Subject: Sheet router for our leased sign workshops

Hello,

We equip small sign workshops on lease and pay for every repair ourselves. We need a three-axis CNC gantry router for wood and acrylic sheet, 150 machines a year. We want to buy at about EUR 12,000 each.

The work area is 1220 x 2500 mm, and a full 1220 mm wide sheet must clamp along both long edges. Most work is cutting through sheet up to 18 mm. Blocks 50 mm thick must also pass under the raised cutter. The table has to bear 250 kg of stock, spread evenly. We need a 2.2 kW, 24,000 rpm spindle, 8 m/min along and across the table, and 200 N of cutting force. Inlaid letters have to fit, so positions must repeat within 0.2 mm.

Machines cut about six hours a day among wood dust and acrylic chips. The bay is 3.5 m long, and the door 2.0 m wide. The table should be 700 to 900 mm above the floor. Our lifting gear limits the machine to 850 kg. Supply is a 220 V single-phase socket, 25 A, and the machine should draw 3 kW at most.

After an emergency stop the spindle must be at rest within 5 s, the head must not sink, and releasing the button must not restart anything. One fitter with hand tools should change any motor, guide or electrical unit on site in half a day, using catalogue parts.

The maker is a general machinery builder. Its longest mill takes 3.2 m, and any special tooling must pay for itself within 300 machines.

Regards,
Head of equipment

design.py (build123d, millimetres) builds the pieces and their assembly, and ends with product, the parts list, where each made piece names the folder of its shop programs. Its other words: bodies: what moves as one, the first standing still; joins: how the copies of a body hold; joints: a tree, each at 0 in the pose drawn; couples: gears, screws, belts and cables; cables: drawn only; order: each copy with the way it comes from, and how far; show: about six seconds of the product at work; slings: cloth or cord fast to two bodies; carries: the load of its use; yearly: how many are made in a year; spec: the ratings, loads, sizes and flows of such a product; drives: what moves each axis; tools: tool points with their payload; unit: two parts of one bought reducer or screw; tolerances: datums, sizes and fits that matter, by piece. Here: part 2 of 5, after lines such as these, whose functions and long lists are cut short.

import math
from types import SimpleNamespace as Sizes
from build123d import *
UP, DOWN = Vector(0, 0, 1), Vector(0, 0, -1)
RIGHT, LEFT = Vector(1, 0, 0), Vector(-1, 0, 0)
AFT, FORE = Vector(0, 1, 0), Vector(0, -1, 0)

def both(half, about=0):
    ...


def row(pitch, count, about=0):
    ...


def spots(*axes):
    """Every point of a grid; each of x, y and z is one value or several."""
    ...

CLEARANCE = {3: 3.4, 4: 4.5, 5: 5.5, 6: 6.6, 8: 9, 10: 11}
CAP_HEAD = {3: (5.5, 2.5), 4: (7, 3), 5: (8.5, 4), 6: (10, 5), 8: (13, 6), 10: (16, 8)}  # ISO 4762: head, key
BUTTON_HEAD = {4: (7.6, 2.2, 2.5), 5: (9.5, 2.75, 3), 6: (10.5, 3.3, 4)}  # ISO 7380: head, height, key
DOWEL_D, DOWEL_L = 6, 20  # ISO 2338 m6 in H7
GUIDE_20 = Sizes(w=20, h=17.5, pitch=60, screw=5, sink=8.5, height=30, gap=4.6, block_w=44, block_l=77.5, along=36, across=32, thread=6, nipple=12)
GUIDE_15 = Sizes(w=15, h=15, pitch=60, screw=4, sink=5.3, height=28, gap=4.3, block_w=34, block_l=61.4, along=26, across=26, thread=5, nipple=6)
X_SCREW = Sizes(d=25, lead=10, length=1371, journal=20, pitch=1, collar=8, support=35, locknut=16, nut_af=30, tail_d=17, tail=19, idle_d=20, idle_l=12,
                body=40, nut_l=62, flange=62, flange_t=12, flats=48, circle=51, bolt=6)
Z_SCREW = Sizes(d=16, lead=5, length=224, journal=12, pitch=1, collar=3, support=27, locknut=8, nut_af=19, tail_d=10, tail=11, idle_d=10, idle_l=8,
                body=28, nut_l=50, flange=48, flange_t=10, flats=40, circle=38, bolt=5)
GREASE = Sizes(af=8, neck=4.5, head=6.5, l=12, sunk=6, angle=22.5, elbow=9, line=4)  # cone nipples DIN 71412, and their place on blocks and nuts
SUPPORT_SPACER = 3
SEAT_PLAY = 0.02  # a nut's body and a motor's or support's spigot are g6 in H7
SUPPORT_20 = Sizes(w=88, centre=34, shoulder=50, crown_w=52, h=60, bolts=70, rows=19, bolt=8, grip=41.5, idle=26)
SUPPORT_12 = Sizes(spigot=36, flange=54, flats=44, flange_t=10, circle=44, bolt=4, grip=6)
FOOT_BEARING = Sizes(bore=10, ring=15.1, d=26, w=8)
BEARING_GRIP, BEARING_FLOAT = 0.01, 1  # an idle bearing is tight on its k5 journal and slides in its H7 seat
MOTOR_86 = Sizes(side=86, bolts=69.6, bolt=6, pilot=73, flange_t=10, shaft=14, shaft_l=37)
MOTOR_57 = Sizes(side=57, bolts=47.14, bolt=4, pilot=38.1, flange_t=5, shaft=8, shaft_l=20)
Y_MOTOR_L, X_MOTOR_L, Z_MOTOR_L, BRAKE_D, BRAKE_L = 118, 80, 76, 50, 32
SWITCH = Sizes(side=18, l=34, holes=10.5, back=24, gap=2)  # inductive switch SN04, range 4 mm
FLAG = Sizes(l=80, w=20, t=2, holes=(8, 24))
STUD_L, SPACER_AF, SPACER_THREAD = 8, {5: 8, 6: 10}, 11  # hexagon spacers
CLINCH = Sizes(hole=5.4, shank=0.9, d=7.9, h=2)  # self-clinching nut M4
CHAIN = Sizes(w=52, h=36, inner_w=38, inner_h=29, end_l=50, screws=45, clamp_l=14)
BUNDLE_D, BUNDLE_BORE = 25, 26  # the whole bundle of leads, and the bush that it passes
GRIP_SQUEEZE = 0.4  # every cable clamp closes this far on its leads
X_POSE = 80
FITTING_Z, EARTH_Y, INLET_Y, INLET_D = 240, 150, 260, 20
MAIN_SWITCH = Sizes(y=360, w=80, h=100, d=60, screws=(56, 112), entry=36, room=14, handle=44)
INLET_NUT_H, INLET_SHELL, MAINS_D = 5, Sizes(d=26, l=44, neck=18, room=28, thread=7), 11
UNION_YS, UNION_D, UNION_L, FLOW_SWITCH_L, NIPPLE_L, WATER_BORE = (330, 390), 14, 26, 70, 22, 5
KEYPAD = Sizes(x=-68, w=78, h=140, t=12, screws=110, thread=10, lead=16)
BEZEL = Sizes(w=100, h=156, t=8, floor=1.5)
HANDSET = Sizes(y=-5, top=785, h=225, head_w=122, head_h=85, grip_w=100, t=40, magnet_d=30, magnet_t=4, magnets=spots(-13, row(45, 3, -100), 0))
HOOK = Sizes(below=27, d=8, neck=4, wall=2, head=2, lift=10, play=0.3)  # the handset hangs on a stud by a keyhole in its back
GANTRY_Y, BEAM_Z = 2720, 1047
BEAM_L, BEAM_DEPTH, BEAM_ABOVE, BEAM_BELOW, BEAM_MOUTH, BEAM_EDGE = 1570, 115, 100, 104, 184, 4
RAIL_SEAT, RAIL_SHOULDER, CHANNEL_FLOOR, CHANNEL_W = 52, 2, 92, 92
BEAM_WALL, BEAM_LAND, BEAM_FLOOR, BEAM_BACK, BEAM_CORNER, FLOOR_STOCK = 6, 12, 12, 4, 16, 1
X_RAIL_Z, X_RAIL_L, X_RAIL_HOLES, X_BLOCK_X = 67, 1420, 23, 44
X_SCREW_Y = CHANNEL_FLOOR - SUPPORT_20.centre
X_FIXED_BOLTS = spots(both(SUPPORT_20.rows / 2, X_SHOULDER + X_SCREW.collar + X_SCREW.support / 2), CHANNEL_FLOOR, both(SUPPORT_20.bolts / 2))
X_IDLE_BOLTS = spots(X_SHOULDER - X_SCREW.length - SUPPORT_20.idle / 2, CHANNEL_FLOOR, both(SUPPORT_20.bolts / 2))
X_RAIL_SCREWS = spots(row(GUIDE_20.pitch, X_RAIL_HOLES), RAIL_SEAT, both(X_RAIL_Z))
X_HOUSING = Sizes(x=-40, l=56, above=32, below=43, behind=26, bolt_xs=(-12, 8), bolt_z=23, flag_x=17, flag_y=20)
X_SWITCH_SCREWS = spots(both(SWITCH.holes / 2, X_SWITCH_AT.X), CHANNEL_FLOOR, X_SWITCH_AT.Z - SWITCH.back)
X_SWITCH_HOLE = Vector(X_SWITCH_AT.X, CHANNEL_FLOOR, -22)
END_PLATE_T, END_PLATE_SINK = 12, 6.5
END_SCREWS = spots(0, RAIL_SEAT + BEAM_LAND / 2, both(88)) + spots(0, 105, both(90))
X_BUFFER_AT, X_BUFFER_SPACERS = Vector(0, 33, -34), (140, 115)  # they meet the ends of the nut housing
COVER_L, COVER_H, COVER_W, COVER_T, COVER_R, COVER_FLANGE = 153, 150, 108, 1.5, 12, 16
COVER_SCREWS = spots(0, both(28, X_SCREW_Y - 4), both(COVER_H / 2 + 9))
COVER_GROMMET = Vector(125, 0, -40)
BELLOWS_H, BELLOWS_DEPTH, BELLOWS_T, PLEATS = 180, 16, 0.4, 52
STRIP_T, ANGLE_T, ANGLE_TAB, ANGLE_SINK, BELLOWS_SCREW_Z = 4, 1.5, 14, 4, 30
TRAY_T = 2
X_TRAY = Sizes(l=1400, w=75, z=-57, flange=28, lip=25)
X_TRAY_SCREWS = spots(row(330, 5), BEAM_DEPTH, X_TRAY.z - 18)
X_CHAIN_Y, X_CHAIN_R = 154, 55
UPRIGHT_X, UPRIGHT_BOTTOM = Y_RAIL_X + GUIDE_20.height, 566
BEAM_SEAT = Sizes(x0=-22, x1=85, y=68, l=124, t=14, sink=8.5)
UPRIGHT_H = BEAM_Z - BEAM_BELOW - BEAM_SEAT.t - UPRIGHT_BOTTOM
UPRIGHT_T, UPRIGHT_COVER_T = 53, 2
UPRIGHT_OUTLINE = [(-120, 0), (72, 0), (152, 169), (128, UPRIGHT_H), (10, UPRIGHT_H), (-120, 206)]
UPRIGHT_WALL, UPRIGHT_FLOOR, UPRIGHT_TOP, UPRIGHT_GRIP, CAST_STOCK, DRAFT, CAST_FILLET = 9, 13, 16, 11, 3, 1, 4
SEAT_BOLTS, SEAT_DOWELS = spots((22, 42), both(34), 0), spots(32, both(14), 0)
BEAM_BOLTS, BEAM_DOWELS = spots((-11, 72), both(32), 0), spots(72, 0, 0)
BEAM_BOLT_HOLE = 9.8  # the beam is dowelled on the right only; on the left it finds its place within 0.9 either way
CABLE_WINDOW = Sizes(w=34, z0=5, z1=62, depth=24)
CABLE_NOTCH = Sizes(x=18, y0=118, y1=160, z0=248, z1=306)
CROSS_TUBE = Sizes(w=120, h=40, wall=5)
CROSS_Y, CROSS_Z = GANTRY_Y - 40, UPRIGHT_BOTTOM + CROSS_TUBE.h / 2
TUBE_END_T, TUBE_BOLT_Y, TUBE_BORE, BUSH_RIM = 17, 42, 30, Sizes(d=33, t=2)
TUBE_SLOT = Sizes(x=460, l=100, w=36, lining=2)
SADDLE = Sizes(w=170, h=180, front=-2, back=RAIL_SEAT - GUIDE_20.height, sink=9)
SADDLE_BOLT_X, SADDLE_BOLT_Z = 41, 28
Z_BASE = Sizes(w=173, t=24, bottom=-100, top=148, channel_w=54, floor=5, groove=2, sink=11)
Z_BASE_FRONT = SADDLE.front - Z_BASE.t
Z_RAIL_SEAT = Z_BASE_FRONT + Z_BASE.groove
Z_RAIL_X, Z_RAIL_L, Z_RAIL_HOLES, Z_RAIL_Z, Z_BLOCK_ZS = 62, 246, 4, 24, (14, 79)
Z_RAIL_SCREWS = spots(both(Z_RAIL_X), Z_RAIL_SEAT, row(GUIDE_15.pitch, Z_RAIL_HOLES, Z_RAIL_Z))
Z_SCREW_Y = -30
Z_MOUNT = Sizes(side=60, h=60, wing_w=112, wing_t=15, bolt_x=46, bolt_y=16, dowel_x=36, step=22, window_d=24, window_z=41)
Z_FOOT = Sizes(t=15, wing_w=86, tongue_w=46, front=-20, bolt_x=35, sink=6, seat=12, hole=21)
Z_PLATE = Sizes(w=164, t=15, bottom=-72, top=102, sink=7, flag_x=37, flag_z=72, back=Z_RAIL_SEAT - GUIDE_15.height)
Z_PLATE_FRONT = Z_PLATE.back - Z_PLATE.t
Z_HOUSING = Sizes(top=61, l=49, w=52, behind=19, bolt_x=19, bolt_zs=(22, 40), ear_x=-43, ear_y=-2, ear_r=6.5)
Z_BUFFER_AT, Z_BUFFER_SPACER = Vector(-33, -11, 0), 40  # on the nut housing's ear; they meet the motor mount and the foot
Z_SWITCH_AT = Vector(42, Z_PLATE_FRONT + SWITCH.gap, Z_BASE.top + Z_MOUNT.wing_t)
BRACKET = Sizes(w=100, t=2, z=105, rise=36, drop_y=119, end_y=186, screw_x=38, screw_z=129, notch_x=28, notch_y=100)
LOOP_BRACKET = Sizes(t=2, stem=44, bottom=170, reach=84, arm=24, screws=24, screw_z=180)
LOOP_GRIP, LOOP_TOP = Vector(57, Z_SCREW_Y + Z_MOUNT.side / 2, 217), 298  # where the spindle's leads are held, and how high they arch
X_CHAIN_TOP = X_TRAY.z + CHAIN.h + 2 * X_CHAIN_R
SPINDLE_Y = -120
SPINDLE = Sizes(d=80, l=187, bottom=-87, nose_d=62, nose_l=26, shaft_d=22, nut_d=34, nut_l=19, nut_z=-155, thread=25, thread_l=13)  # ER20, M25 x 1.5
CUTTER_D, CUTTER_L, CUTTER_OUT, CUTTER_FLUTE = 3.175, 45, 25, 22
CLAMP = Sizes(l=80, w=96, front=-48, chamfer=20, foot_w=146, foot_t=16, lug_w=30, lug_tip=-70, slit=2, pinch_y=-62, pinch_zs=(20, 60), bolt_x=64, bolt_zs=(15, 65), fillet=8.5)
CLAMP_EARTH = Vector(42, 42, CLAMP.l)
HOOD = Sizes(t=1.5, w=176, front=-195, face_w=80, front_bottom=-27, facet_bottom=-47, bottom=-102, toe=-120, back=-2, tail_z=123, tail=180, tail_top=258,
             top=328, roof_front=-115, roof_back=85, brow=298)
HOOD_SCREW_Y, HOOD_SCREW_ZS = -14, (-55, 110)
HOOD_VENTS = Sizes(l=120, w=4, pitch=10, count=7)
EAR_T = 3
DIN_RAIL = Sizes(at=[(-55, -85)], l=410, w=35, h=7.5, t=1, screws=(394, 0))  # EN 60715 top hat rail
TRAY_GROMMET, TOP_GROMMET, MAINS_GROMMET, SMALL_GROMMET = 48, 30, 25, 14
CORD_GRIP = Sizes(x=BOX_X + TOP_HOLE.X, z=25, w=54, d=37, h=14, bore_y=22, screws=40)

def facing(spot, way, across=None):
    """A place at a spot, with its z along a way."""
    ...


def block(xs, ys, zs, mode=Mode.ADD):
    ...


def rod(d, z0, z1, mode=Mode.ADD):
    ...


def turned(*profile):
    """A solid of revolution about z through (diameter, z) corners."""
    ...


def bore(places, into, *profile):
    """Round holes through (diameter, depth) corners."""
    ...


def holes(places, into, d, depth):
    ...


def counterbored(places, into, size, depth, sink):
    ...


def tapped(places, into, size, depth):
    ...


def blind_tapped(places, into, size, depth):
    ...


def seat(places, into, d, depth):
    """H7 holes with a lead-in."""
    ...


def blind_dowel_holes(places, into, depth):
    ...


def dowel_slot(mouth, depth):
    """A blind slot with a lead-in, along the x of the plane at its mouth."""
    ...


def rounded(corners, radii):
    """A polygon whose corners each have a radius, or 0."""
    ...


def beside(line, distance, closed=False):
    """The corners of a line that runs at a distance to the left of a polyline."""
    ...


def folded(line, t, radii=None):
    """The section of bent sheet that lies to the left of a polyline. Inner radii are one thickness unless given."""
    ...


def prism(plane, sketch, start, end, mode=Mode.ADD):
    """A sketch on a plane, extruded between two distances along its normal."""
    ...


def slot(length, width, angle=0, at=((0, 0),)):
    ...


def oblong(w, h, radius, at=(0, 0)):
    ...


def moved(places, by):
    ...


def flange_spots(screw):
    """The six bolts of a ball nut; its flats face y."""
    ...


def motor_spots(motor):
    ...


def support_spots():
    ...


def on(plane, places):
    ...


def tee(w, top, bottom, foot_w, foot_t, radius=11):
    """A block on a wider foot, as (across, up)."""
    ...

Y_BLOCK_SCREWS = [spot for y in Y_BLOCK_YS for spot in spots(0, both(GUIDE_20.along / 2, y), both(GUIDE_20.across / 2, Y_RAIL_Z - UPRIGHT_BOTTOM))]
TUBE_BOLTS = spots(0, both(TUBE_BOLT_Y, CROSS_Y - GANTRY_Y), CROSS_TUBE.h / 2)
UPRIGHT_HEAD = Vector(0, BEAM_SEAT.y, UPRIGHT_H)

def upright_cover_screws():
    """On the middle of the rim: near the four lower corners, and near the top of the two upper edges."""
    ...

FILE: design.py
def upright_outline(inset, top, top_radius):
    """The outline moved inward, with its upper edge at a height."""
    corners = beside(UPRIGHT_OUTLINE, inset, closed=True)
    for high, low in ((3, 2), (4, 5)):
        (y0, z0), (y1, z1) = corners[low], corners[high]
        corners[high] = (y0 + (y1 - y0) * (top - z0) / (z1 - z0), top)
    return rounded(corners, [top_radius if z == top else CAST_FILLET + inset / 2 for y, z in corners])


def upright_casting():
    """The right upright as cast: open outward, with stock on the inner face and on the top."""
    with BuildPart() as pocket:
        extrude(Plane.YZ.offset(UPRIGHT_T) * upright_outline(UPRIGHT_WALL, UPRIGHT_H - UPRIGHT_TOP, 2 * CAST_FILLET), amount=UPRIGHT_FLOOR - UPRIGHT_T, taper=DRAFT)
        fillet(pocket.faces().sort_by(Axis.X)[0].edges(), CAST_FILLET)
    with BuildPart() as casting:
        extrude(Plane.YZ.offset(-CAST_STOCK) * upright_outline(0, UPRIGHT_H + CAST_STOCK + 1, 2), amount=UPRIGHT_T + CAST_STOCK, taper=DRAFT)
        add(pocket.part, mode=Mode.SUBTRACT)
    return casting.part


def machined_upright():
    wide, spot_face = both(2 * UPRIGHT_H), UPRIGHT_FLOOR + 2 * CAST_FILLET
    with BuildPart() as upright:
        add(upright_casting())
        block((-2 * CAST_STOCK, 0), wide, wide, Mode.SUBTRACT)
        block(wide, wide, (UPRIGHT_H, 2 * UPRIGHT_H), Mode.SUBTRACT)
        counterbored(moved(Y_BLOCK_SCREWS, RIGHT * spot_face), LEFT, GUIDE_20.screw, spot_face, spot_face - UPRIGHT_GRIP)
        counterbored(moved(TUBE_BOLTS, RIGHT * spot_face), LEFT, 10, spot_face, spot_face - UPRIGHT_GRIP)
        tapped(moved(SEAT_BOLTS, UPRIGHT_HEAD), DOWN, 8, UPRIGHT_TOP + 2)
        blind_dowel_holes(moved(SEAT_DOWELS, UPRIGHT_HEAD), DOWN, DOWEL_L / 2)
        blind_tapped(upright_cover_screws(), LEFT, 4, 10)
    return upright.part


def make_right_upright():
    """The cables come in from the cross tube and leave through the back."""
    window = slot(CABLE_WINDOW.z1 - CABLE_WINDOW.z0, CABLE_WINDOW.w, 90, [(CROSS_Y - GANTRY_Y, (CABLE_WINDOW.z0 + CABLE_WINDOW.z1) / 2)])
    with BuildPart() as upright:
        add(machined_upright())
        prism(Plane.YZ, window, 0, CABLE_WINDOW.depth, Mode.SUBTRACT)
        block((CABLE_NOTCH.x, UPRIGHT_T), (CABLE_NOTCH.y0, CABLE_NOTCH.y1), (CABLE_NOTCH.z0, CABLE_NOTCH.z1), Mode.SUBTRACT)
    return upright.part


def make_left_upright():
    with BuildPart() as upright:
        add(mirror(machined_upright(), Plane.YZ, mode=Mode.PRIVATE))
    return upright.part


def make_upright_cover():
    with BuildPart() as cover:
        prism(Plane.YZ, rounded(beside(UPRIGHT_OUTLINE, 1, closed=True), [3] * len(UPRIGHT_OUTLINE)), 0, UPRIGHT_COVER_T)
        holes(moved(upright_cover_screws(), LEFT * UPRIGHT_T), RIGHT, CLEARANCE[4], UPRIGHT_COVER_T)
    return cover.part


def make_beam_seat():
    """Caps an upright and takes the beam's bolts on both sides of it; the origin is over the inner face, underneath."""
    top = UP * BEAM_SEAT.t
    with BuildPart() as plate:
        prism(Plane.XY, oblong(BEAM_SEAT.x1 - BEAM_SEAT.x0, BEAM_SEAT.l, 3, ((BEAM_SEAT.x0 + BEAM_SEAT.x1) / 2, 0)), 0, BEAM_SEAT.t)
        counterbored(moved(SEAT_BOLTS, top), DOWN, 8, BEAM_SEAT.t, BEAM_SEAT.sink)
        holes(BEAM_BOLTS, UP, BEAM_BOLT_HOLE, BEAM_SEAT.t)
        seat(moved(SEAT_DOWELS, top), DOWN, DOWEL_D, BEAM_SEAT.t)
        blind_dowel_holes(moved(BEAM_DOWELS, top), DOWN, DOWEL_L / 2)
    return plate.part


# ================================================================ Beam
def beam_section():
    """The extrusion, as (y, z): two lips, two rail lands and the screw's channel, over three closed cells."""
    land, floor, mouth, channel_half = RAIL_SEAT - RAIL_SHOULDER, CHANNEL_FLOOR - FLOOR_STOCK, BEAM_MOUTH / 2, CHANNEL_W / 2
    half = [(0, mouth), (land, mouth), (land, channel_half), (floor, channel_half)]
    outline = [(0, -BEAM_BELOW), (BEAM_DEPTH, -BEAM_BELOW), (BEAM_DEPTH, BEAM_ABOVE), (0, BEAM_ABOVE)] + half + [(y, -z) for y, z in half[::-1]]
    front, back, inner = RAIL_SEAT + BEAM_LAND, BEAM_DEPTH - BEAM_WALL, channel_half + BEAM_WALL
    cell = [(front, inner), (back, inner), (back, mouth - BEAM_CORNER), (back - BEAM_CORNER, mouth), (front, mouth)]
    web = BEAM_DEPTH - BEAM_BACK - CHANNEL_FLOOR - BEAM_FLOOR
    with BuildSketch() as section:
        add(rounded(outline, [BEAM_EDGE] * 4 + [1] * 8))
        for side in both(1):
            add(rounded([(y, side * z) for y, z in cell], [3] * len(cell)), mode=Mode.SUBTRACT)
        add(oblong(web, CHANNEL_W, 3, (BEAM_DEPTH - BEAM_BACK - web / 2, 0)), mode=Mode.SUBTRACT)
    return section.sketch


RAIL_SHOULDERS = (-X_RAIL_Z - GUIDE_20.w / 2, X_RAIL_Z + GUIDE_20.w / 2 + 0.5)  # the lower rail is the master, against its shoulder


def make_beam():
    length = both(BEAM_L / 2)
    with BuildPart() as beam:
        prism(Plane.YZ, beam_section(), *length)
        block(length, (0, RAIL_SEAT), RAIL_SHOULDERS, Mode.SUBTRACT)
        block(length, (0, CHANNEL_FLOOR), both(CHANNEL_W / 2 - 1), Mode.SUBTRACT)
        tapped(X_RAIL_SCREWS, AFT, GUIDE_20.screw, BEAM_LAND)
        tapped(X_FIXED_BOLTS + X_IDLE_BOLTS, AFT, SUPPORT_20.bolt, BEAM_FLOOR)
        tapped(X_SWITCH_SCREWS, AFT, 3, BEAM_FLOOR)
        holes([X_SWITCH_HOLE], AFT, SMALL_GROMMET, BEAM_DEPTH - CHANNEL_FLOOR)
        tapped(X_TRAY_SCREWS, FORE, 5, BEAM_WALL + 2)
        for side in both(1):
            blind_tapped(moved(END_SCREWS, RIGHT * (side * BEAM_L / 2)), LEFT * side, 6, 17)
            foot = Plane((side * UPRIGHT_X, BEAM_SEAT.y, -BEAM_BELOW), RIGHT * side, UP)
            tapped(on(foot, BEAM_BOLTS), UP, 8, 28)
        seat(moved(BEAM_DOWELS, Vector(UPRIGHT_X, BEAM_SEAT.y, -BEAM_BELOW)), UP, DOWEL_D, BEAM_BELOW - BEAM_MOUTH / 2)
    return beam.part


STRIP_SCREWS = spots(0, BELLOWS_DEPTH / 2, both(BELLOWS_SCREW_Z * 2))


def end_plate(out):
    """Closes the beam; the origin is on the face against it, and out is the way that the plate lies from there."""
    outside = out * END_PLATE_T
    with BuildPart() as plate:
        prism(Plane.YZ, oblong(BEAM_DEPTH, BEAM_ABOVE + BEAM_BELOW, BEAM_EDGE, (BEAM_DEPTH / 2, (BEAM_ABOVE - BEAM_BELOW) / 2)), *sorted((0, outside.X)))
        counterbored(moved(END_SCREWS, outside), -out, 6, END_PLATE_T, END_PLATE_SINK)
        counterbored(moved(STRIP_SCREWS, outside), -out, 4, END_PLATE_T, END_PLATE_T - 8)
        tapped([X_BUFFER_AT], out, 6, END_PLATE_T)
    return plate.part


def make_idle_end_plate():
    return end_plate(LEFT)


def make_motor_end_plate():
    face = Vector(END_PLATE_T, X_SCREW_Y, 0)
    with BuildPart() as plate:
        add(end_plate(RIGHT))
        seat([face], LEFT, MOTOR_86.pilot, END_PLATE_T)  # NEMA 34
        tapped(moved(on(Plane.YZ, motor_spots(MOTOR_86)), face), LEFT, MOTOR_86.bolt, END_PLATE_T)
        tapped(COVER_SCREWS, RIGHT, 4, END_PLATE_T)
    return plate.part


def make_motor_cover():
    half = [(0, -COVER_H / 2 - COVER_FLANGE), (0, -COVER_H / 2 + COVER_T), (COVER_L - COVER_T, -COVER_H / 2 + COVER_T)]
    line = [(x, -z) for x, z in half] + half[::-1]
    with BuildPart() as cover:
        prism(Plane.XZ, folded(line, COVER_T, [COVER_T, COVER_R, COVER_R, COVER_T]), *both(COVER_W / 2, -X_SCREW_Y))
        holes(COVER_SCREWS, RIGHT, CLEARANCE[4], COVER_T)
    return cover.part


def make_front_cheek():
    x, z = COVER_L - COVER_T, COVER_H / 2 - COVER_T
    with BuildPart() as cheek:
        prism(Plane.XZ, rounded([(0, -z), (x, -z), (x, z), (0, z)], [0, COVER_R, COVER_R, 0]), -COVER_T, 0)
    return cheek.part


def make_rear_cheek():
    with BuildPart() as cheek:
        add(make_front_cheek())
        holes([COVER_GROMMET], AFT, SMALL_GROMMET, COVER_T)
    return cheek.part


def make_x_tray():
    """The origin is on the beam's back, at the height of the tray's floor."""
    line = [(0, -X_TRAY.flange), (0, 0), (X_TRAY.w - TRAY_T, 0), (X_TRAY.w - TRAY_T, X_TRAY.lip)]
    with BuildPart() as trough:
        prism(Plane.YZ, folded(line[::-1], TRAY_T), *both(X_TRAY.l / 2))
        holes(moved(X_TRAY_SCREWS, -Vector(0, BEAM_DEPTH, X_TRAY.z)), AFT, CLEARANCE[5], TRAY_T)
        holes(spots(0, both(CHAIN.screws / 2, X_CHAIN_Y - BEAM_DEPTH), 0), DOWN, CLINCH.hole, TRAY_T)
    return trough.part


def make_bellows_strip():
    with BuildPart() as strip:
        block((0, STRIP_T), (0, BELLOWS_DEPTH), both(BELLOWS_H / 2))
        tapped(STRIP_SCREWS, RIGHT, 4, STRIP_T)
    return strip.part


ANGLE_X, ANGLE_FLOOR = SADDLE.w / 2 + ANGLE_T, SADDLE.front + ANGLE_SINK
ANGLE_SCREWS = spots(-ANGLE_T - ANGLE_TAB / 2, 0, both(BELLOWS_SCREW_Z))


def make_bellows_angle():
    """The origin is the inside corner; the bend stands clear of the saddle's edge."""
    with BuildPart() as angle:
        prism(Plane.XY, folded([(0, BELLOWS_DEPTH - ANGLE_FLOOR), (0, 0), (-ANGLE_TAB - 1, 0)], ANGLE_T), *both(BELLOWS_H / 2))
        holes(ANGLE_SCREWS, FORE, CLEARANCE[4], ANGLE_T)
    return angle.part


# ================================================================ Carriage
X_BLOCK_SCREWS = [spot for x in both(X_BLOCK_X) for z in both(X_RAIL_Z) for spot in spots(both(GUIDE_20.along / 2, x), SADDLE.front, both(GUIDE_20.across / 2, z))]
X_HOUSING_BOLTS = spots(X_HOUSING.bolt_xs, SADDLE.front, both(X_HOUSING.bolt_z))
SADDLE_BOLTS = spots(both(SADDLE_BOLT_X), SADDLE.front, both(SADDLE_BOLT_Z))
SADDLE_DOWELS = spots(both(SADDLE_BOLT_X), SADDLE.front, 0)
SADDLE_ANGLE_SCREWS = spots(both(ANGLE_X + ANGLE_SCREWS[0].X), ANGLE_FLOOR, both(BELLOWS_SCREW_Z))
X_NUT_PLANE = Plane((0, 0, 0), UP, RIGHT)
FLAG_HOLES = spots(FLAG.holes, 0, 0)
X_FLAG = Plane((X_HOUSING.flag_x, X_HOUSING.flag_y, X_HOUSING.above), RIGHT, UP)
Z_FLAG = Plane((Z_PLATE.flag_x, Z_PLATE_FRONT, Z_PLATE.flag_z), UP, FORE)


def make_switch_flag():
    """The steel that the X and Z home switches see; the origin is on its fixed end."""
    with BuildPart() as flag:
        prism(Plane.XY, oblong(FLAG.l, FLAG.w, 3, (FLAG.l / 2, 0)), 0, FLAG.t)
        holes(FLAG_HOLES, UP, CLEARANCE[4], FLAG.t)
    return flag.part


def make_saddle():
    thick = SADDLE.back - SADDLE.front
    with BuildPart() as saddle:
        block(both(SADDLE.w / 2), (SADDLE.front, SADDLE.back), both(SADDLE.h / 2))
        for side in both(1):
            block((side * SADDLE.w / 2, side * (SADDLE.w / 2 - ANGLE_TAB)), (SADDLE.front, ANGLE_FLOOR), both(SADDLE.h / 2), Mode.SUBTRACT)
        counterbored(X_BLOCK_SCREWS, AFT, GUIDE_20.screw, thick, SADDLE.sink)
        counterbored(X_HOUSING_BOLTS, AFT, 6, thick, SADDLE.sink)
        tapped(SADDLE_BOLTS, AFT, 8, thick)
        blind_dowel_holes(SADDLE_DOWELS, AFT, DOWEL_L / 2)
        blind_tapped(SADDLE_ANGLE_SCREWS, AFT, 4, 9)
    return saddle.part


def make_x_nut_housing():
    """The origin is the middle of the face for the nut's flange."""
    front = SADDLE.back - X_SCREW_Y
    middle = ((X_HOUSING.behind + front) / 2, (X_HOUSING.above - X_HOUSING.below) / 2)
    with BuildPart() as housing:
        prism(Plane.YZ, oblong(X_HOUSING.behind - front, X_HOUSING.above + X_HOUSING.below, 2, middle), 0, X_HOUSING.l)
        seat(spots(0, 0, 0), RIGHT, X_SCREW.body, X_HOUSING.l)
        blind_tapped(on(X_NUT_PLANE, flange_spots(X_SCREW)), RIGHT, X_SCREW.bolt, 15)
        blind_tapped(spots(tuple(x - X_HOUSING.x for x in X_HOUSING.bolt_xs), front, both(X_HOUSING.bolt_z)), AFT, 6, 13)
        blind_tapped(on(X_FLAG, FLAG_HOLES), DOWN, 4, 8)
    return housing.part


Z_MOUNT_BOLTS = spots(both(Z_MOUNT.bolt_x), Z_MOUNT.bolt_y, 0)
Z_MOUNT_DOWELS = spots(both(Z_MOUNT.dowel_x), Z_MOUNT.bolt_y + 4, 0)
Z_FOOT_BOLTS = spots(both(Z_FOOT.bolt_x), Z_BASE_FRONT, Z_BASE.bottom + Z_FOOT.t / 2)
BRACKET_SCREWS = spots(both(BRACKET.screw_x), SADDLE.front, BRACKET.screw_z)
Z_GROOVE_W = GUIDE_15.w + 0.1
Z_BASE_DOWEL_DEPTH = DOWEL_L / 2 + 0.5


def make_z_base():
    height, top = (Z_BASE.bottom, Z_BASE.top), Vector(0, Z_SCREW_Y, Z_BASE.top)
    with BuildPart() as base:
        block(both(Z_BASE.w / 2), (Z_BASE_FRONT, SADDLE.front), height)
        block(both(Z_BASE.channel_w / 2), (Z_BASE_FRONT, SADDLE.front - Z_BASE.floor), height, Mode.SUBTRACT)
        for x in both(Z_RAIL_X):
            block(both(Z_GROOVE_W / 2, x), (Z_BASE_FRONT, Z_RAIL_SEAT), height, Mode.SUBTRACT)
        blind_tapped(Z_RAIL_SCREWS, AFT, GUIDE_15.screw, 12.5)
        counterbored(moved(SADDLE_BOLTS, FORE * Z_BASE.t), AFT, 8, Z_BASE.t, Z_BASE.sink)
        blind_dowel_holes(SADDLE_DOWELS[:1], FORE, Z_BASE_DOWEL_DEPTH)
        dowel_slot(Plane(SADDLE_DOWELS[1], RIGHT, FORE), Z_BASE_DOWEL_DEPTH)
        blind_tapped(Z_FOOT_BOLTS, AFT, 5, 13)
        blind_tapped(BRACKET_SCREWS, FORE, 5, 12)
        blind_tapped(moved(Z_MOUNT_BOLTS, top), DOWN, 6, 12)
        blind_dowel_holes(moved(Z_MOUNT_DOWELS, top), DOWN, 8)
        for side in both(1):
            blind_tapped(spots(side * Z_BASE.w / 2, HOOD_SCREW_Y, HOOD_SCREW_ZS), LEFT * side, 4, 10)
    return base.part


Z_SWITCH_SCREWS = spots(both(SWITCH.holes / 2, Z_SWITCH_AT.X), Z_SWITCH_AT.Y + SWITCH.back - Z_SCREW_Y, Z_MOUNT.wing_t)
LOOP_BRACKET_SCREWS = spots(both(LOOP_BRACKET.screws / 2), LOOP_GRIP.Y, LOOP_BRACKET.screw_z)
LOOP_GRIP_SCREWS = moved(spots(both(CORD_GRIP.screws / 2), 0, 0), LOOP_GRIP)


def make_z_motor_mount():
    """One bore takes the FK12 support from below and the NEMA 23 pilot from above; the origin is on it, underneath."""
    half = both(Z_MOUNT.side / 2)
    with BuildPart() as mount:
        block(both(Z_MOUNT.wing_w / 2), half, (0, Z_MOUNT.wing_t))
        block(half, half, (Z_MOUNT.wing_t, Z_MOUNT.h))
        seat(spots(0, 0, Z_MOUNT.h), DOWN, MOTOR_57.pilot, Z_MOUNT.h - Z_MOUNT.step)
        seat(spots(0, 0, 0), UP, SUPPORT_12.spigot, Z_MOUNT.step)
        holes(spots(Z_MOUNT.side / 2, 0, Z_MOUNT.window_z), LEFT, Z_MOUNT.window_d, Z_MOUNT.side / 2)  # key hole for the coupling
        blind_tapped(moved(motor_spots(MOTOR_57), UP * Z_MOUNT.h), DOWN, MOTOR_57.bolt, 13)
        blind_tapped(support_spots(), UP, SUPPORT_12.bolt, 12)
        holes(Z_MOUNT_BOLTS, UP, CLEARANCE[6], Z_MOUNT.wing_t)
        seat(moved(Z_MOUNT_DOWELS, UP * Z_MOUNT.wing_t), DOWN, DOWEL_D, Z_MOUNT.wing_t)
        blind_tapped(Z_SWITCH_SCREWS, DOWN, 3, 9)
        blind_tapped(moved(LOOP_BRACKET_SCREWS, -Vector(0, Z_SCREW_Y, Z_BASE.top)), FORE, 5, 9)
    return mount.part


def make_z_foot():
    """Its tongue lies in the Z base's channel; the origin is on the bearing's axis, underneath."""
    shoulder, tip = Z_BASE_FRONT - Z_SCREW_Y, SADDLE.front - Z_BASE.floor - Z_SCREW_Y - 1
    with BuildPart() as foot:
        prism(Plane.XY, tee(Z_FOOT.tongue_w, tip, Z_FOOT.front, Z_FOOT.wing_w, shoulder - Z_FOOT.front, 3.5), 0, Z_FOOT.t)
        seat(spots(0, 0, Z_FOOT.t), DOWN, FOOT_BEARING.d, Z_FOOT.seat + BEARING_FLOAT)
        holes(spots(0, 0, 0), UP, Z_FOOT.hole, Z_FOOT.t)
        counterbored(spots(both(Z_FOOT.bolt_x), Z_FOOT.front, Z_FOOT.t / 2), AFT, 5, shoulder - Z_FOOT.front, Z_FOOT.sink)
    return foot.part


def make_chain_bracket():
    line = [(SADDLE.front, BRACKET.z + BRACKET.rise), (SADDLE.front, BRACKET.z), (BRACKET.drop_y, BRACKET.z), (BRACKET.drop_y, X_CHAIN_TOP), (BRACKET.end_y, X_CHAIN_TOP)]
    with BuildPart() as bracket:
        prism(Plane.YZ, folded(line, BRACKET.t), *both(BRACKET.w / 2))
        block((BRACKET.notch_x, BRACKET.w), (BRACKET.notch_y, BRACKET.end_y), (X_CHAIN_TOP, BRACKET.z + BRACKET.t), Mode.SUBTRACT)
        holes(BRACKET_SCREWS, AFT, CLEARANCE[5], BRACKET.t)
        holes(spots(0, both(CHAIN.screws / 2, X_CHAIN_Y), X_CHAIN_TOP), UP, CLINCH.hole, BRACKET.t)
    return bracket.part


def make_loop_bracket():
    """Stands on the back of the Z motor mount and holds the spindle's leads beside the motor."""
    half, (under, top) = LOOP_BRACKET.stem / 2, both(LOOP_BRACKET.arm / 2, LOOP_GRIP.Z)
    outline = [(-half, LOOP_BRACKET.bottom), (half, LOOP_BRACKET.bottom), (half, under), (LOOP_BRACKET.reach, under), (LOOP_BRACKET.reach, top), (-half, top)]
    with BuildPart() as bracket:
        prism(Plane.XZ.offset(-LOOP_GRIP.Y), rounded(outline, [3, 3, 8, 3, 3, 3]), -LOOP_BRACKET.t, 0)
        holes(LOOP_BRACKET_SCREWS, AFT, CLEARANCE[5], LOOP_BRACKET.t)
        holes(LOOP_GRIP_SCREWS, AFT, CLINCH.hole, LOOP_BRACKET.t)
    return bracket.part


# ================================================================ Hood
ROOF_LINE = [(HOOD.tail, HOOD.tail_z), (HOOD.tail, HOOD.tail_top), (HOOD.roof_back, HOOD.top), (HOOD.roof_front, HOOD.top), (HOOD.front, HOOD.brow)]
FACET = (HOOD.w - HOOD.face_w) / 2  # the facets stand at 45 degrees
MITRE = HOOD.t * math.tan(math.radians(22.5))


def under_roof(y):
    """The height of the underside of the roof's front slope."""
    (y0, z0), (y1, z1) = beside(ROOF_LINE, HOOD.t)[-2:]
    return z0 + (z1 - z0) * (y - y0) / (y1 - y0)


def make_hood_front():
    """The face and its two facets; the origin is on the outside of the face."""
    lean, tangent = math.sqrt(0.5), 2 * MITRE
    length, top = FACET / lean - MITRE, under_roof(HOOD.front)
    stub = tangent + 1
    edge = (HOOD.face_w / 2 + stub * lean, stub * lean)
    facet = rounded([(stub, HOOD.front_bottom), (length, HOOD.facet_bottom), (length, under_roof(HOOD.front + length * lean)), (stub, top)], [0] * 4)
    with BuildPart() as front:
        prism(Plane.XY, folded([(-edge[0], edge[1]), (-HOOD.face_w / 2, 0), (HOOD.face_w / 2, 0), edge], HOOD.t), HOOD.front_bottom, top)
        prism(Plane((HOOD.face_w / 2, 0, 0), (1, 1, 0), (1, -1, 0)), facet, -HOOD.t, 0)
        prism(Plane((-HOOD.face_w / 2, 0, 0), (-1, 1, 0), (1, 1, 0)), facet, 0, HOOD.t)
    return front.part


def make_hood_side():
    edge = HOOD.front + FACET + MITRE
    corners = beside(ROOF_LINE, HOOD.t)[:-1] + [(edge, under_roof(edge)), (edge, HOOD.facet_bottom), (HOOD.toe, HOOD.bottom), (HOOD.back, HOOD.bottom), (HOOD.back, HOOD.tail_z)]
    with BuildPart() as side:
        prism(Plane.YZ, rounded(corners, [0, HOOD.t, HOOD.t, HOOD.t, 0, 0, 2, 2, 2]), *both(HOOD.t / 2))
        holes(spots(-HOOD.t / 2, HOOD_SCREW_Y, HOOD_SCREW_ZS), RIGHT, CLEARANCE[4], HOOD.t)
    return side.part


def make_hood_roof():
    brow, ridge, eave, tail = (Vector(0, *ROOF_LINE[k]) for k in (4, 3, 2, 1))
    slope, fall = (ridge - brow).normalized(), (eave - tail).normalized()
    corner = rounded([(HOOD.face_w / 2, 0), (HOOD.w / 2, 0), (HOOD.w / 2, FACET / slope.Y)], [0] * 3)
    vents = slot(HOOD_VENTS.l, HOOD_VENTS.w, at=[(0, y) for y in row(HOOD_VENTS.pitch, HOOD_VENTS.count)])
    with BuildPart() as roof:
        prism(Plane.YZ, folded(ROOF_LINE, HOOD.t), *both(HOOD.w / 2))
        for across in (RIGHT, LEFT):
            prism(Plane(brow, across, across.cross(slope)), corner, *both(2 * HOOD.t), Mode.SUBTRACT)
        prism(Plane((eave + tail) / 2, RIGHT, RIGHT.cross(fall)), vents, *both(2 * HOOD.t), Mode.SUBTRACT)
    return roof.part


# ================================================================ Slide
Z_BLOCK_SCREWS = [spot for x in both(Z_RAIL_X) for z in Z_BLOCK_ZS for spot in spots(both(GUIDE_15.across / 2, x), Z_PLATE_FRONT, both(GUIDE_15.along / 2, z))]
Z_HOUSING_BOLTS = spots(both(Z_HOUSING.bolt_x), Z_PLATE_FRONT, Z_HOUSING.bolt_zs)
CLAMP_AT = Vector(0, SPINDLE_Y, Z_PLATE.bottom)
CLAMP_BOLTS = spots(both(CLAMP.bolt_x), Z_PLATE_FRONT - SPINDLE_Y, CLAMP.bolt_zs)
PINCH_SCREWS = spots(CLAMP.lug_w / 2, CLAMP.pinch_y, CLAMP.pinch_zs)


def make_z_plate():
    with BuildPart() as plate:
        prism(Plane.XZ, oblong(Z_PLATE.w, Z_PLATE.top - Z_PLATE.bottom, 2, (0, (Z_PLATE.top + Z_PLATE.bottom) / 2)), -Z_PLATE.back, -Z_PLATE_FRONT)
        counterbored(Z_BLOCK_SCREWS, AFT, GUIDE_15.screw, Z_PLATE.t, Z_PLATE.sink)
        counterbored(Z_HOUSING_BOLTS, AFT, 5, Z_PLATE.t, Z_PLATE.sink)
        tapped(moved(CLAMP_BOLTS, CLAMP_AT), AFT, 8, Z_PLATE.t)
        blind_tapped(on(Z_FLAG, FLAG_HOLES), AFT, 4, 8)
    return plate.part


def make_z_nut_housing():
    """Its ear carries the buffers of both ends; the origin is the middle of the face for the nut's flange."""
    front, half = Z_PLATE.back - Z_SCREW_Y, Z_HOUSING.w / 2
    outline = [(Z_HOUSING.ear_x, front), (half, front), (half, Z_HOUSING.behind), (-half, Z_HOUSING.behind), (-half, Z_HOUSING.ear_y), (Z_HOUSING.ear_x, Z_HOUSING.ear_y)]
    with BuildPart() as housing:
        prism(Plane.XY, rounded(outline, [2, 2, 2, 2, Z_HOUSING.ear_r, 2]), -Z_HOUSING.l, 0)
        blind_tapped([Z_BUFFER_AT], DOWN, 6, 10)
        blind_tapped([Z_BUFFER_AT + DOWN * Z_HOUSING.l], UP, 6, 10)
        seat(spots(0, 0, 0), DOWN, Z_SCREW.body, Z_HOUSING.l)
        blind_tapped(flange_spots(Z_SCREW), DOWN, Z_SCREW.bolt, 12)
        blind_tapped(spots(both(Z_HOUSING.bolt_x), front, tuple(z - Z_HOUSING.top for z in Z_HOUSING.bolt_zs)), AFT, 5, 11)
    return housing.part


def make_spindle_clamp():
    """A slit clamp for the 80 mm spindle body, bored H7; the origin is on the bore, underneath."""
    back, side, lug = Z_PLATE_FRONT - SPINDLE_Y, CLAMP.w / 2, CLAMP.lug_w / 2
    half = [(lug, CLAMP.lug_tip), (lug, CLAMP.front), (side - CLAMP.chamfer, CLAMP.front), (side, CLAMP.front + CLAMP.chamfer), (side, back - CLAMP.foot_t),
            (CLAMP.foot_w / 2, back - CLAMP.foot_t), (CLAMP.foot_w / 2, back)]
    radii = [2, CLAMP.fillet, 8, 20, CLAMP.fillet, 1, 1]
    with BuildPart() as clamp:
        prism(Plane.XY, rounded(half + [(-x, y) for x, y in half[::-1]], radii + radii[::-1]), 0, CLAMP.l)
        seat(spots(0, 0, CLAMP.l), DOWN, SPINDLE.d, CLAMP.l)
        holes(CLAMP_BOLTS, FORE, CLEARANCE[8], CLAMP.foot_t)
        blind_tapped([CLAMP_EARTH], DOWN, 5, 12)
        holes(PINCH_SCREWS, LEFT, CLEARANCE[6], lug)
        tapped(moved(PINCH_SCREWS, LEFT * lug), LEFT, 6, lug)
        block(both(CLAMP.slit / 2), (CLAMP.lug_tip, 0), (0, CLAMP.l), Mode.SUBTRACT)
    return clamp.part


# ================================================================ Bought parts
def hexagon(af, z0, z1, mode=Mode.ADD):
    with BuildSketch() as outline:
        RegularPolygon(af / 2, 6, major_radius=False)
    prism(Plane.XY, outline.sketch, z0, z1, mode)


def shank(size, length):
    return (0.8 * size, -length), (size, 0.1 * size - length), (size, 0)


def make_cap_screw(size, length):
    head, key = CAP_HEAD[size]
    with BuildPart() as screw:
        add(turned(*shank(size, length), (head, 0), (head, 0.9 * size), (head - 0.2 * size, size)))
        hexagon(key, 0.45 * size, size, Mode.SUBTRACT)
    return screw.part


def make_button_screw(size, length):
    head, high, key = BUTTON_HEAD[size]
    with BuildPart() as screw:
        add(turned(*shank(size, length), (head, 0), (head, 0.15 * high), (0.9 * head, 0.42 * high), (0.68 * head, 0.78 * high), (1.2 * key, high)))
        hexagon(key, 0.35 * high, high, Mode.SUBTRACT)
    return screw.part


def make_hexagon_bolt(size, length, af, head):
    with BuildPart() as bolt:
        add(turned(*shank(size, length)))
        hexagon(af, 0, head)
    return bolt.part

def make_nut(size, af, high):
    with BuildPart() as nut:
        hexagon(af, 0, high)
        rod(size, 0, high, Mode.SUBTRACT)
    return nut.part


def make_ring(inside, outside, high):
    with BuildPart() as ring:
        rod(outside, 0, high)
        rod(inside, 0, high, Mode.SUBTRACT)
    return ring.part


def make_dowel():
    return turned((DOWEL_D - 1.2, 0), (DOWEL_D, 0.6), (DOWEL_D, DOWEL_L - 0.6), (DOWEL_D - 1.2, DOWEL_L))


def make_spacer(size, length):
    with BuildPart() as spacer:
        add(turned(*shank(size, STUD_L)))
        hexagon(SPACER_AF[size], 0, length)
        blind_tapped(spots(0, 0, length), DOWN, size, SPACER_THREAD)
    return spacer.part


def make_clinch_nut():
    with BuildPart() as nut:
        add(turned((CLINCH.hole, -CLINCH.shank), (CLINCH.hole, 0), (CLINCH.d, 0), (CLINCH.d, CLINCH.h)))
        rod(4, -CLINCH.shank, CLINCH.h, Mode.SUBTRACT)
    return nut.part


def make_buffer(buffer):
    return turned(*shank(6, STUD_L), (buffer.d, 0), (buffer.d, buffer.l - 2), (buffer.d - 4, buffer.l))


def make_grommet(hole, sheet, wall=3):
    with BuildPart() as grommet:
        add(turned((hole, -2), (1.16 * hole, 0), (hole, 0), (hole, sheet), (1.16 * hole, sheet), (hole, sheet + 2)))
        rod(hole - 2 * wall, -2, sheet + 2, Mode.SUBTRACT)
    return grommet.part


def make_slot_grommet():
    """Lines the cross tube's slot; the origin is the middle of the slot, on the tube's underside."""
    lining, wall = TUBE_SLOT.lining, CROSS_TUBE.wall
    with BuildPart() as grommet:
        prism(Plane.XY, slot(TUBE_SLOT.l, TUBE_SLOT.w), 0, wall)
        for lip in ((-lining, 0), (wall, wall + lining)):
            prism(Plane.XY, slot(TUBE_SLOT.l + 2 * lining, TUBE_SLOT.w + 2 * lining), *lip)
        prism(Plane.XY, slot(TUBE_SLOT.l - 2 * lining, TUBE_SLOT.w - 2 * lining), -lining, wall + lining, Mode.SUBTRACT)
    return grommet.part


def make_tube_bush():
    """Lines the right tube end's bore; the origin is on its rim, which lies flush."""
    with BuildPart() as bush:
        add(turned((TUBE_BORE - 1, -TUBE_END_T), (TUBE_BORE, 1 - TUBE_END_T), (TUBE_BORE, -BUSH_RIM.t), (BUSH_RIM.d - 0.4, -BUSH_RIM.t), (BUSH_RIM.d - 0.4, 0)))
        bore(spots(0, 0, 0), DOWN, (TUBE_BORE, 0), (BUNDLE_BORE, 4), (BUNDLE_BORE, TUBE_END_T - 2), (BUNDLE_BORE + 2, TUBE_END_T))
    return bush.part


def make_cord_grip(insert):
    """Takes the pull of a bundle of leads off their terminals."""
    with BuildPart() as grip:
        prism(Plane.XY, oblong(CORD_GRIP.w, CORD_GRIP.d, 2, (0, CORD_GRIP.d / 2)), *both(CORD_GRIP.h / 2))
        holes(spots(0, CORD_GRIP.bore_y, -CORD_GRIP.h / 2), UP, insert - GRIP_SQUEEZE, CORD_GRIP.h)
        holes(spots(both(CORD_GRIP.screws / 2), 0, 0), AFT, CLEARANCE[4], CORD_GRIP.d)
    return grip.part


def rail_section(guide, play=0):
    half, waist = guide.w / 2 + play, guide.w / 2 - 2.5 + play
    side = [(half, 0), (half, 0.25 * guide.h), (waist, 0.4 * guide.h), (waist, 0.55 * guide.h), (half, 0.7 * guide.h), (half, 0.9 * guide.h), (half - 1.5, guide.h + play)]
    return rounded(side + [(-y, z) for y, z in side[::-1]], [])


def make_rail(guide, length, count):
    with BuildPart() as rail:
        prism(Plane.YZ, rail_section(guide), *both(length / 2))
        bore(spots(row(guide.pitch, count), 0, guide.h), DOWN, (1.9 * guide.screw, 0), (1.9 * guide.screw, guide.sink), (guide.screw + 0.8, guide.sink), (guide.screw + 0.8, guide.h))
    return rail.part


def block_spots(guide):
    return spots(both(guide.along / 2), both(guide.across / 2), guide.height)


def grease_nipple(length):
    with BuildPart() as nipple:
        hexagon(GREASE.af, 0, length / 3)
        add(turned((GREASE.neck, 0), (GREASE.neck, 0.6 * length), (GREASE.head, 0.75 * length), (GREASE.neck, length)))
    return nipple.part


def make_grease_point():
    """A nipple that screws into a wall, with a push-in end for a line behind it."""
    with BuildPart() as point:
        add(turned((6, -GREASE.l - CROSS_TUBE.wall), (6, -STUD_L), (8, -STUD_L), (8, 0)))
        hexagon(11, 0, 4)
        add(grease_nipple(GREASE.l + 4))
    return point.part


def make_guide_block(guide):
    """A steel body between two end caps with wipers; its grease nipple points along x."""
    with BuildPart() as runner:
        block(both(guide.block_l / 3), both(guide.block_w / 2), (guide.gap, guide.height))
        block(both(guide.block_l / 2), both(guide.block_w / 2 - 0.5), (guide.gap, guide.height - 1))
        prism(Plane.YZ, rail_section(guide, 0.04), *both(guide.block_l / 2), Mode.SUBTRACT)
        tapped(block_spots(guide), DOWN, guide.screw, guide.thread)
        add(facing(Vector(guide.block_l / 2, 0, guide.height - GREASE.sunk), RIGHT) * grease_nipple(guide.nipple))
    return runner.part


def locknut_seat(screw):
    return screw.collar + screw.support + SUPPORT_SPACER


def make_ball_screw(screw):
    """The origin is the shoulder at the fixed end; the motor lies toward +z."""
    idle, tip, neck = screw.idle_d + BEARING_GRIP, -screw.length - screw.idle_l - 1, locknut_seat(screw) + screw.locknut
    return turned((idle - 1, tip), (idle, tip + 0.5), (idle, -screw.length), (screw.d - 2, -screw.length), (screw.d, 1 - screw.length), (screw.d, -1), (screw.d - 2, 0),
                  (screw.journal, 0), (screw.journal, neck), (screw.tail_d, neck), (screw.tail_d, neck + screw.tail - 0.5), (screw.tail_d - 1, neck + screw.tail))


def oil_hole(screw):
    """On the rim of a ball nut's flange, between two bolts: z points outward, x away from the housing."""
    outward = RIGHT.rotate(Axis.Z, GREASE.angle)
    return facing(outward * (screw.flange / 2) + DOWN * (screw.flange_t / 2), outward, DOWN)


def make_ball_nut(screw, nipple=True):
    """Its oil hole has an elbow with a grease nipple, or a push-in end for a line."""
    body, tip = screw.body - SEAT_PLAY, screw.nut_l - screw.flange_t
    with BuildPart() as nut:
        add(turned((screw.flange, -screw.flange_t), (screw.flange, 0), (body, 0), (body, tip - 1), (body - 2, tip)))
        block(both(screw.flange), both(screw.flats / 2), both(screw.nut_l), Mode.INTERSECT)
        rod(screw.d + 0.08, -screw.flange_t, tip, Mode.SUBTRACT)
        holes(flange_spots(screw), DOWN, CLEARANCE[screw.bolt], screw.flange_t)
        add(oil_hole(screw) * turned((GREASE.af, -1), (GREASE.af, GREASE.elbow)))
        if nipple:
            add(oil_hole(screw) * facing(UP * (GREASE.elbow - GREASE.af / 2), RIGHT) * grease_nipple(GREASE.l + GREASE.af / 2))
    return nut.part


def bearing_pair(screw, play=0):
    """The turning part of a fixed support: two spacers and the inner rings of paired angular-contact bearings."""
    collar, race, start, end = 1.35 * screw.journal + 2 * play, 1.8 * screw.journal + 2 * play, screw.collar + 6 - play, screw.collar + screw.support - 6 + play
    return turned((collar, 0), (collar, start), (race, start), (race, end), (collar, end), (collar, locknut_seat(screw)))


def make_fixed_rings(screw):
    with BuildPart() as rings:
        add(bearing_pair(screw))
        rod(screw.journal, 0, locknut_seat(screw), Mode.SUBTRACT)
    return rings.part


def support_bolts(support, middle, rows):
    return spots(both(support.bolts / 2), support.grip - support.centre, both(rows / 2, middle) if rows else middle)


def pillow_block(support, z0, z1, rows):
    with BuildPart() as body:
        block(both(support.w / 2), (-support.centre, support.shoulder - support.centre), (z0, z1))
        block(both(support.crown_w / 2), (-support.centre, support.h - support.centre), (z0, z1))
        sink = support.shoulder - support.grip
        counterbored(moved(support_bolts(support, (z0 + z1) / 2, rows), AFT * sink), FORE, support.bolt, support.shoulder, sink)
    return body.part


def make_fixed_support(screw, support):
    with BuildPart() as body:
        add(pillow_block(support, screw.collar, screw.collar + screw.support, support.rows))
        add(bearing_pair(screw, 0.04), mode=Mode.SUBTRACT)
    return body.part


def make_idle_support(screw, support):
    with BuildPart() as body:
        add(pillow_block(support, -support.idle, 0, 0))
        rod(1.4 * screw.idle_d + 0.08, -support.idle, 0, Mode.SUBTRACT)
    return body.part


def make_flange_support():
    face = Z_SCREW.collar + SUPPORT_12.flange_t
    with BuildPart() as body:
        add(turned((SUPPORT_12.flange, Z_SCREW.collar), (SUPPORT_12.flange, face), (SUPPORT_12.spigot - SEAT_PLAY, face), (SUPPORT_12.spigot - SEAT_PLAY, Z_SCREW.collar + Z_SCREW.support)))
        block(both(SUPPORT_12.flats / 2), both(SUPPORT_12.flats / 2), (0, 2 * Z_SCREW.support), Mode.INTERSECT)
        counterbored(moved(support_spots(), UP * Z_SCREW.collar), UP, SUPPORT_12.bolt, SUPPORT_12.flange_t, SUPPORT_12.flange_t - SUPPORT_12.grip)
        add(bearing_pair(Z_SCREW, 0.04), mode=Mode.SUBTRACT)
    return body.part


def make_coupling(screw, motor, coupling):
    """Two clamp hubs and a disc pack."""
    hub, waist = 0.42 * coupling.l, 0.85 * coupling.d
    with BuildPart() as body:
        add(turned((coupling.d, 0), (coupling.d, hub), (waist, hub), (waist, coupling.l - hub), (coupling.d, coupling.l - hub), (coupling.d, coupling.l)))
        bore(spots(0, 0, 0), UP, (screw.tail_d, 0), (screw.tail_d, screw.tail - 0.5), (motor.shaft, screw.tail - 0.5), (motor.shaft, coupling.l))
        for z in (0, coupling.l - hub):
            block((0, coupling.d), both(0.5), (z, z + hub), Mode.SUBTRACT)
    return body.part


def motor_core(motor, length, play=0):
    shaft, core = motor.shaft + 2 * play, 0.55 * motor.side + 10 * play
    return turned((shaft, -motor.shaft_l), (shaft, 14 - play), (core, 14 - play), (core, length - 16 + play), (shaft, length - 16 + play), (shaft, length - 4 + play))


def make_rotor(motor, length):
    return motor_core(motor, length)


def make_stepper(motor, length):
    """The origin is the middle of the mounting face; the lead leaves toward +x."""
    relief = motor.bolts / 2 - CAP_HEAD[motor.bolt][0] / 2 - 1
    with BuildPart() as stator:
        prism(Plane.XY, oblong(motor.side, motor.side, 4), 0, length)
        for spot in motor_spots(motor):
            block(*((math.copysign(relief, v), math.copysign(motor.side, v)) for v in (spot.X, spot.Y)), (motor.flange_t, length), Mode.SUBTRACT)
        rod(motor.pilot - SEAT_PLAY, -1.6, 0)
        block((motor.side / 2, motor.side / 2 + 4), both(7), both(7, length - 14))
        holes(motor_spots(motor), UP, CLEARANCE[motor.bolt], motor.flange_t)
        add(motor_core(motor, length, 0.04), mode=Mode.SUBTRACT)
    return stator.part


def make_brake():
    return turned((BRAKE_D, 0), (BRAKE_D, BRAKE_L - 3), (BRAKE_D - 6, BRAKE_L))


def make_switch():
    """The origin is under the sensing face; the lead leaves toward +x."""
    with BuildPart() as switch:
        block((0, SWITCH.l), both(SWITCH.side / 2), (0, SWITCH.side))
        holes(spots(SWITCH.back, both(SWITCH.holes / 2), 0), UP, CLEARANCE[3], SWITCH.side)
    return switch.part


def make_chain_end():
    """An end link of the cable chain; the leads pass along x, through a strain-relief clamp that its two screws draw shut."""
    with BuildPart() as link:
        block(both(CHAIN.end_l / 2), both(CHAIN.w / 2), (0, CHAIN.h))
        block(both(CHAIN.end_l / 2), both(CHAIN.inner_w / 2), both(CHAIN.inner_h / 2, CHAIN.h / 2), Mode.SUBTRACT)
        block(both(CHAIN.clamp_l / 2), both(CHAIN.w / 2), (0, CHAIN.h))
        holes(spots(-CHAIN.clamp_l / 2, 0, CHAIN.h / 2), RIGHT, BUNDLE_D - GRIP_SQUEEZE, CHAIN.clamp_l)
        holes(spots(0, both(CHAIN.screws / 2), 0), UP, CLEARANCE[4], CHAIN.h)
    return link.part


def bellows_span(side):
    """From the angle on the saddle to the strip on the end plate."""
    return BEAM_L / 2 - STRIP_T - side * X_POSE - ANGLE_X - ANGLE_T


def make_bellows(length):
    """Pleated coated cloth, with a flat leaf at each end."""
    leaf, crest = 0.8, 2 * BELLOWS_T
    folds = [(leaf + (length - 2 * leaf) * k / (2 * PLEATS), 1 + (BELLOWS_DEPTH - 1 - 2 * crest) * (k % 2)) for k in range(2 * PLEATS + 1)]
    with BuildPart() as bellows:
        prism(Plane.XY, rounded(folds + [(x, y + 2 * crest) for x, y in folds[::-1]], []), *both(BELLOWS_H / 2))
        for x in (0, length - leaf):
            block((x, x + leaf), (1, BELLOWS_DEPTH), both(BELLOWS_H / 2))
    return bellows.part


SPINDLE_END = SPINDLE.nut_z - SPINDLE.bottom + 5
PLUG_H, UNION_H, SPINDLE_UNIONS = 58, 24, spots(both(24), 17, SPINDLE.l)
COLLET = Sizes(d=20, small=13.3, l=24, nose=15)  # ER20, DIN 6499


JACKET = Sizes(inner=52, outer=66, bottom=25, top=160, gate=20, rib=4)


def water_jacket():
    """Round the stator: the water goes down one half, under the rib and up the other."""
    with BuildPart() as jacket:
        rod(JACKET.outer, JACKET.bottom, JACKET.top)
        rod(JACKET.inner, JACKET.bottom, JACKET.top, Mode.SUBTRACT)
        block(both(JACKET.rib / 2), both(JACKET.outer), (JACKET.bottom + JACKET.gate, JACKET.top), Mode.SUBTRACT)
    return jacket.part


def spindle_core(play=0):
    shaft, core = SPINDLE.thread + 2 * play, 46 + 10 * play
    return turned((shaft, -SPINDLE.nose_l), (shaft, 40 - play), (core, 40 - play), (core, 140 + play), (shaft, 140 + play), (shaft, SPINDLE.l - 16 + play))


def make_spindle():
    """The origin is where the 80 mm body meets the nose."""
    with BuildPart() as body:
        add(turned((SPINDLE.nose_d - 12, -SPINDLE.nose_l), (SPINDLE.nose_d, 6 - SPINDLE.nose_l), (SPINDLE.nose_d, 0), (SPINDLE.d - 2, 0), (SPINDLE.d, 1), (SPINDLE.d, SPINDLE.l - 1),
                   (SPINDLE.d - 2, SPINDLE.l), (26, SPINDLE.l), (26, SPINDLE.l + 30), (18, SPINDLE.l + 40), (18, SPINDLE.l + PLUG_H)))
        with Locations(*SPINDLE_UNIONS):
            add(turned((13, 0), (13, 14), (9, 14), (9, UNION_H)))
        add(spindle_core(0.04), mode=Mode.SUBTRACT)
        add(water_jacket(), mode=Mode.SUBTRACT)
        holes(moved(SPINDLE_UNIONS, UP * UNION_H), DOWN, WATER_BORE, SPINDLE.l + UNION_H - JACKET.top + 5)
    return body.part


def make_spindle_shaft():
    neck = SPINDLE_END + SPINDLE.thread_l + 1
    with BuildPart() as shaft:
        add(spindle_core())
        add(turned((SPINDLE.thread, SPINDLE_END), (SPINDLE.thread, neck), (SPINDLE.shaft_d, neck), (SPINDLE.shaft_d, -SPINDLE.nose_l)))
        bore(spots(0, 0, SPINDLE_END), UP, (COLLET.d, 0), (COLLET.small, COLLET.l), (COLLET.small, COLLET.l + 4))
    return shaft.part


def make_collet():
    with BuildPart() as collet:
        add(turned((COLLET.nose, -5), (COLLET.d, -1), (COLLET.d, 0), (COLLET.small, COLLET.l)))
        rod(CUTTER_D - 0.04, -5, COLLET.l, Mode.SUBTRACT)
        block(both(0.2), (0, COLLET.d), (-5, COLLET.l), Mode.SUBTRACT)
    return collet.part


def make_collet_nut():
    with BuildPart() as nut:
        hexagon(SPINDLE.nut_d - 4, -5, 5)
        rod(SPINDLE.nut_d - 4, 5, SPINDLE.nut_l - 5)
        bore(spots(0, 0, -5), UP, (COLLET.nose, 0), (COLLET.d, 4), (SPINDLE.thread, 4), (SPINDLE.thread, SPINDLE.nut_l))
    return nut.part


def make_cutter():
    """A straight single-flute cutter; the flute is drawn as a flat."""
    with BuildPart() as cutter:
        add(turned((CUTTER_D, 0), (CUTTER_D, CUTTER_L)))
        block((0, CUTTER_D), both(CUTTER_D), (0, CUTTER_FLUTE), Mode.SUBTRACT)
    return cutter.part


def make_panel_device(thread, behind, *head):
    """A button, socket or union: the origin is on the panel's face, and head is its outline in front."""
    return turned((thread - 2, -behind), (thread - 2, -14), (thread, -14), (thread, 0), *head)


def make_inlet_shell():
    """Screws over the mains inlet's contacts and grips its cable."""
    shell = INLET_SHELL
    with BuildPart() as hood:
        add(turned((shell.d, 0), (shell.d, shell.room + 2), (shell.neck, shell.room + 6), (shell.neck, shell.l)))
        bore(spots(0, 0, 0), UP, (INLET_D, 0), (INLET_D, shell.room), (MAINS_D, shell.room + 4), (MAINS_D, shell.l))
    return hood.part


def make_union(behind):
    with BuildPart() as union:
        add(make_panel_device(UNION_D, behind, (20, 0), (20, 6), (8, 6), (8, NIPPLE_L)))
        rod(WATER_BORE, -behind, NIPPLE_L, Mode.SUBTRACT)
    return union.part


def make_keypad():
    with BuildPart() as keypad:
        prism(Plane.XY, oblong(KEYPAD.w, KEYPAD.h, 5), 0, KEYPAD.t)
        block(both(28), (20, 52), (KEYPAD.t - 2, KEYPAD.t), Mode.SUBTRACT)
        for key in spots(row(21, 3), (2, -18, -36), 0) + spots(both(15), -54, 0):
            prism(Plane.XY, oblong(15, 11, 3, (key.X, key.Y)), KEYPAD.t, KEYPAD.t + 1.5)
        tapped(spots(0, both(KEYPAD.screws / 2), 0), UP, 4, KEYPAD.thread)
    return keypad.part


def make_bezel():
    with BuildPart() as bezel:
        prism(Plane.XY, oblong(BEZEL.w, BEZEL.h, 4), 0, BEZEL.t)
        prism(Plane.XY, oblong(KEYPAD.w + 1, KEYPAD.h + 1, 5.5), BEZEL.floor, BEZEL.t, Mode.SUBTRACT)
        holes(spots(0, both(KEYPAD.screws / 2), 0), UP, CLEARANCE[4], BEZEL.floor)
        holes(spots(0, 0, 0), UP, KEYPAD.lead, BEZEL.floor)
    return bezel.part


def make_window(w, h):
    with BuildPart() as window:
        block(both(w / 2), both(h / 2), (-2, -0.5))
    return window.part


HANDSET_DISPLAY, HANDSET_KEYS = Sizes(w=84, h=52, y=-46), Sizes(w=76, h=108, y=-156)


def make_handset():
    """The origin is the middle of the top edge of its back."""
    with BuildPart() as handset:
        prism(Plane.XY, oblong(HANDSET.head_w, HANDSET.head_h, 10, (0, -HANDSET.head_h / 2)), 0, HANDSET.t)
        prism(Plane.XY, oblong(HANDSET.grip_w, HANDSET.h - 20, 18, (0, -HANDSET.h / 2 - 10)), 0, HANDSET.t)
        fillet(handset.faces().sort_by(Axis.Z)[-1].edges(), 4)
        for window in (HANDSET_DISPLAY, HANDSET_KEYS):
            block(both(window.w / 2), both(window.h / 2, window.y), (HANDSET.t - 2, HANDSET.t), Mode.SUBTRACT)
        slit, entry, middle = HOOK.neck + HOOK.play, HOOK.d + 1, [(0, -HOOK.below - HOOK.lift / 2 - HOOK.play / 2)]
        prism(Plane.XY, slot(HOOK.lift + slit, slit, 90, middle), 0, HOOK.wall, Mode.SUBTRACT)
        prism(Plane.XY, slot(HOOK.lift + entry, entry, 90, middle), HOOK.wall, HOOK.wall + HOOK.head + 1, Mode.SUBTRACT)
        holes(spots(0, -HOOK.below - HOOK.lift, 0), UP, entry, HOOK.wall)
    return handset.part


def make_handset_stud():
    neck, head = HANDSET.magnet_t - HOOK.play, HANDSET.magnet_t + HOOK.wall + HOOK.play
    return turned((HOOK.d, 0), (HOOK.d, neck), (HOOK.neck, neck), (HOOK.neck, head), (HOOK.d, head), (HOOK.d - 1, head + HOOK.head))


def make_handset_keys():
    with BuildPart() as keys:
        add(make_window(HANDSET_KEYS.w, HANDSET_KEYS.h))
        for key in spots(row(18, 4), row(25, 4), 0):
            prism(Plane.XY, oblong(13, 17, 3, (key.X, key.Y)), -0.5, 1)
    return keys.part


def make_cased_unit(unit, fins=0):
    """An electric unit on a foot plate with ears; its terminals are on the front."""
    across, up = unit.screws
    with BuildPart() as case:
        prism(Plane.XY, oblong(max(unit.w, across + 12), max(unit.h, up + 12), 2), 0, EAR_T)
        block(both(unit.w / 2), both(unit.h / 2), (EAR_T, EAR_T + unit.d))
        for x in row(unit.w / (fins + 1), fins):
            block(both(2.5, x), both(unit.h / 2), (EAR_T + 3, EAR_T + unit.d / 3), Mode.SUBTRACT)
        holes(spots(both(across / 2) if across else 0, both(up / 2) if up else 0, 0), UP, CLEARANCE[4], EAR_T)
    return case.part


def make_main_switch():
    """Stands on the inlet panel's outside; both mains cables come in through its back."""
    front = EAR_T + MAIN_SWITCH.d
    with BuildPart() as switch:
        add(make_cased_unit(MAIN_SWITCH))
        rod(MAIN_SWITCH.handle, front, front + 10)
        block(both(6), both(20), (front + 10, front + 24))
        holes(spots(0, 0, 0), UP, MAIN_SWITCH.entry, MAIN_SWITCH.room)
    return switch.part


DIN_WEB = 25


def make_din_rail():
    half = [(DIN_RAIL.w / 2, DIN_RAIL.h), (DIN_WEB / 2, DIN_RAIL.h), (DIN_WEB / 2, DIN_RAIL.t)]
    with BuildPart() as rail:
        prism(Plane.YZ, folded(half + [(-y, z) for y, z in half[::-1]], DIN_RAIL.t, [0.5] * 4), *both(DIN_RAIL.l / 2))
        holes(spots(both(DIN_RAIL.screws[0] / 2), 0, 0), UP, CLEARANCE[4], DIN_RAIL.t)
    return rail.part
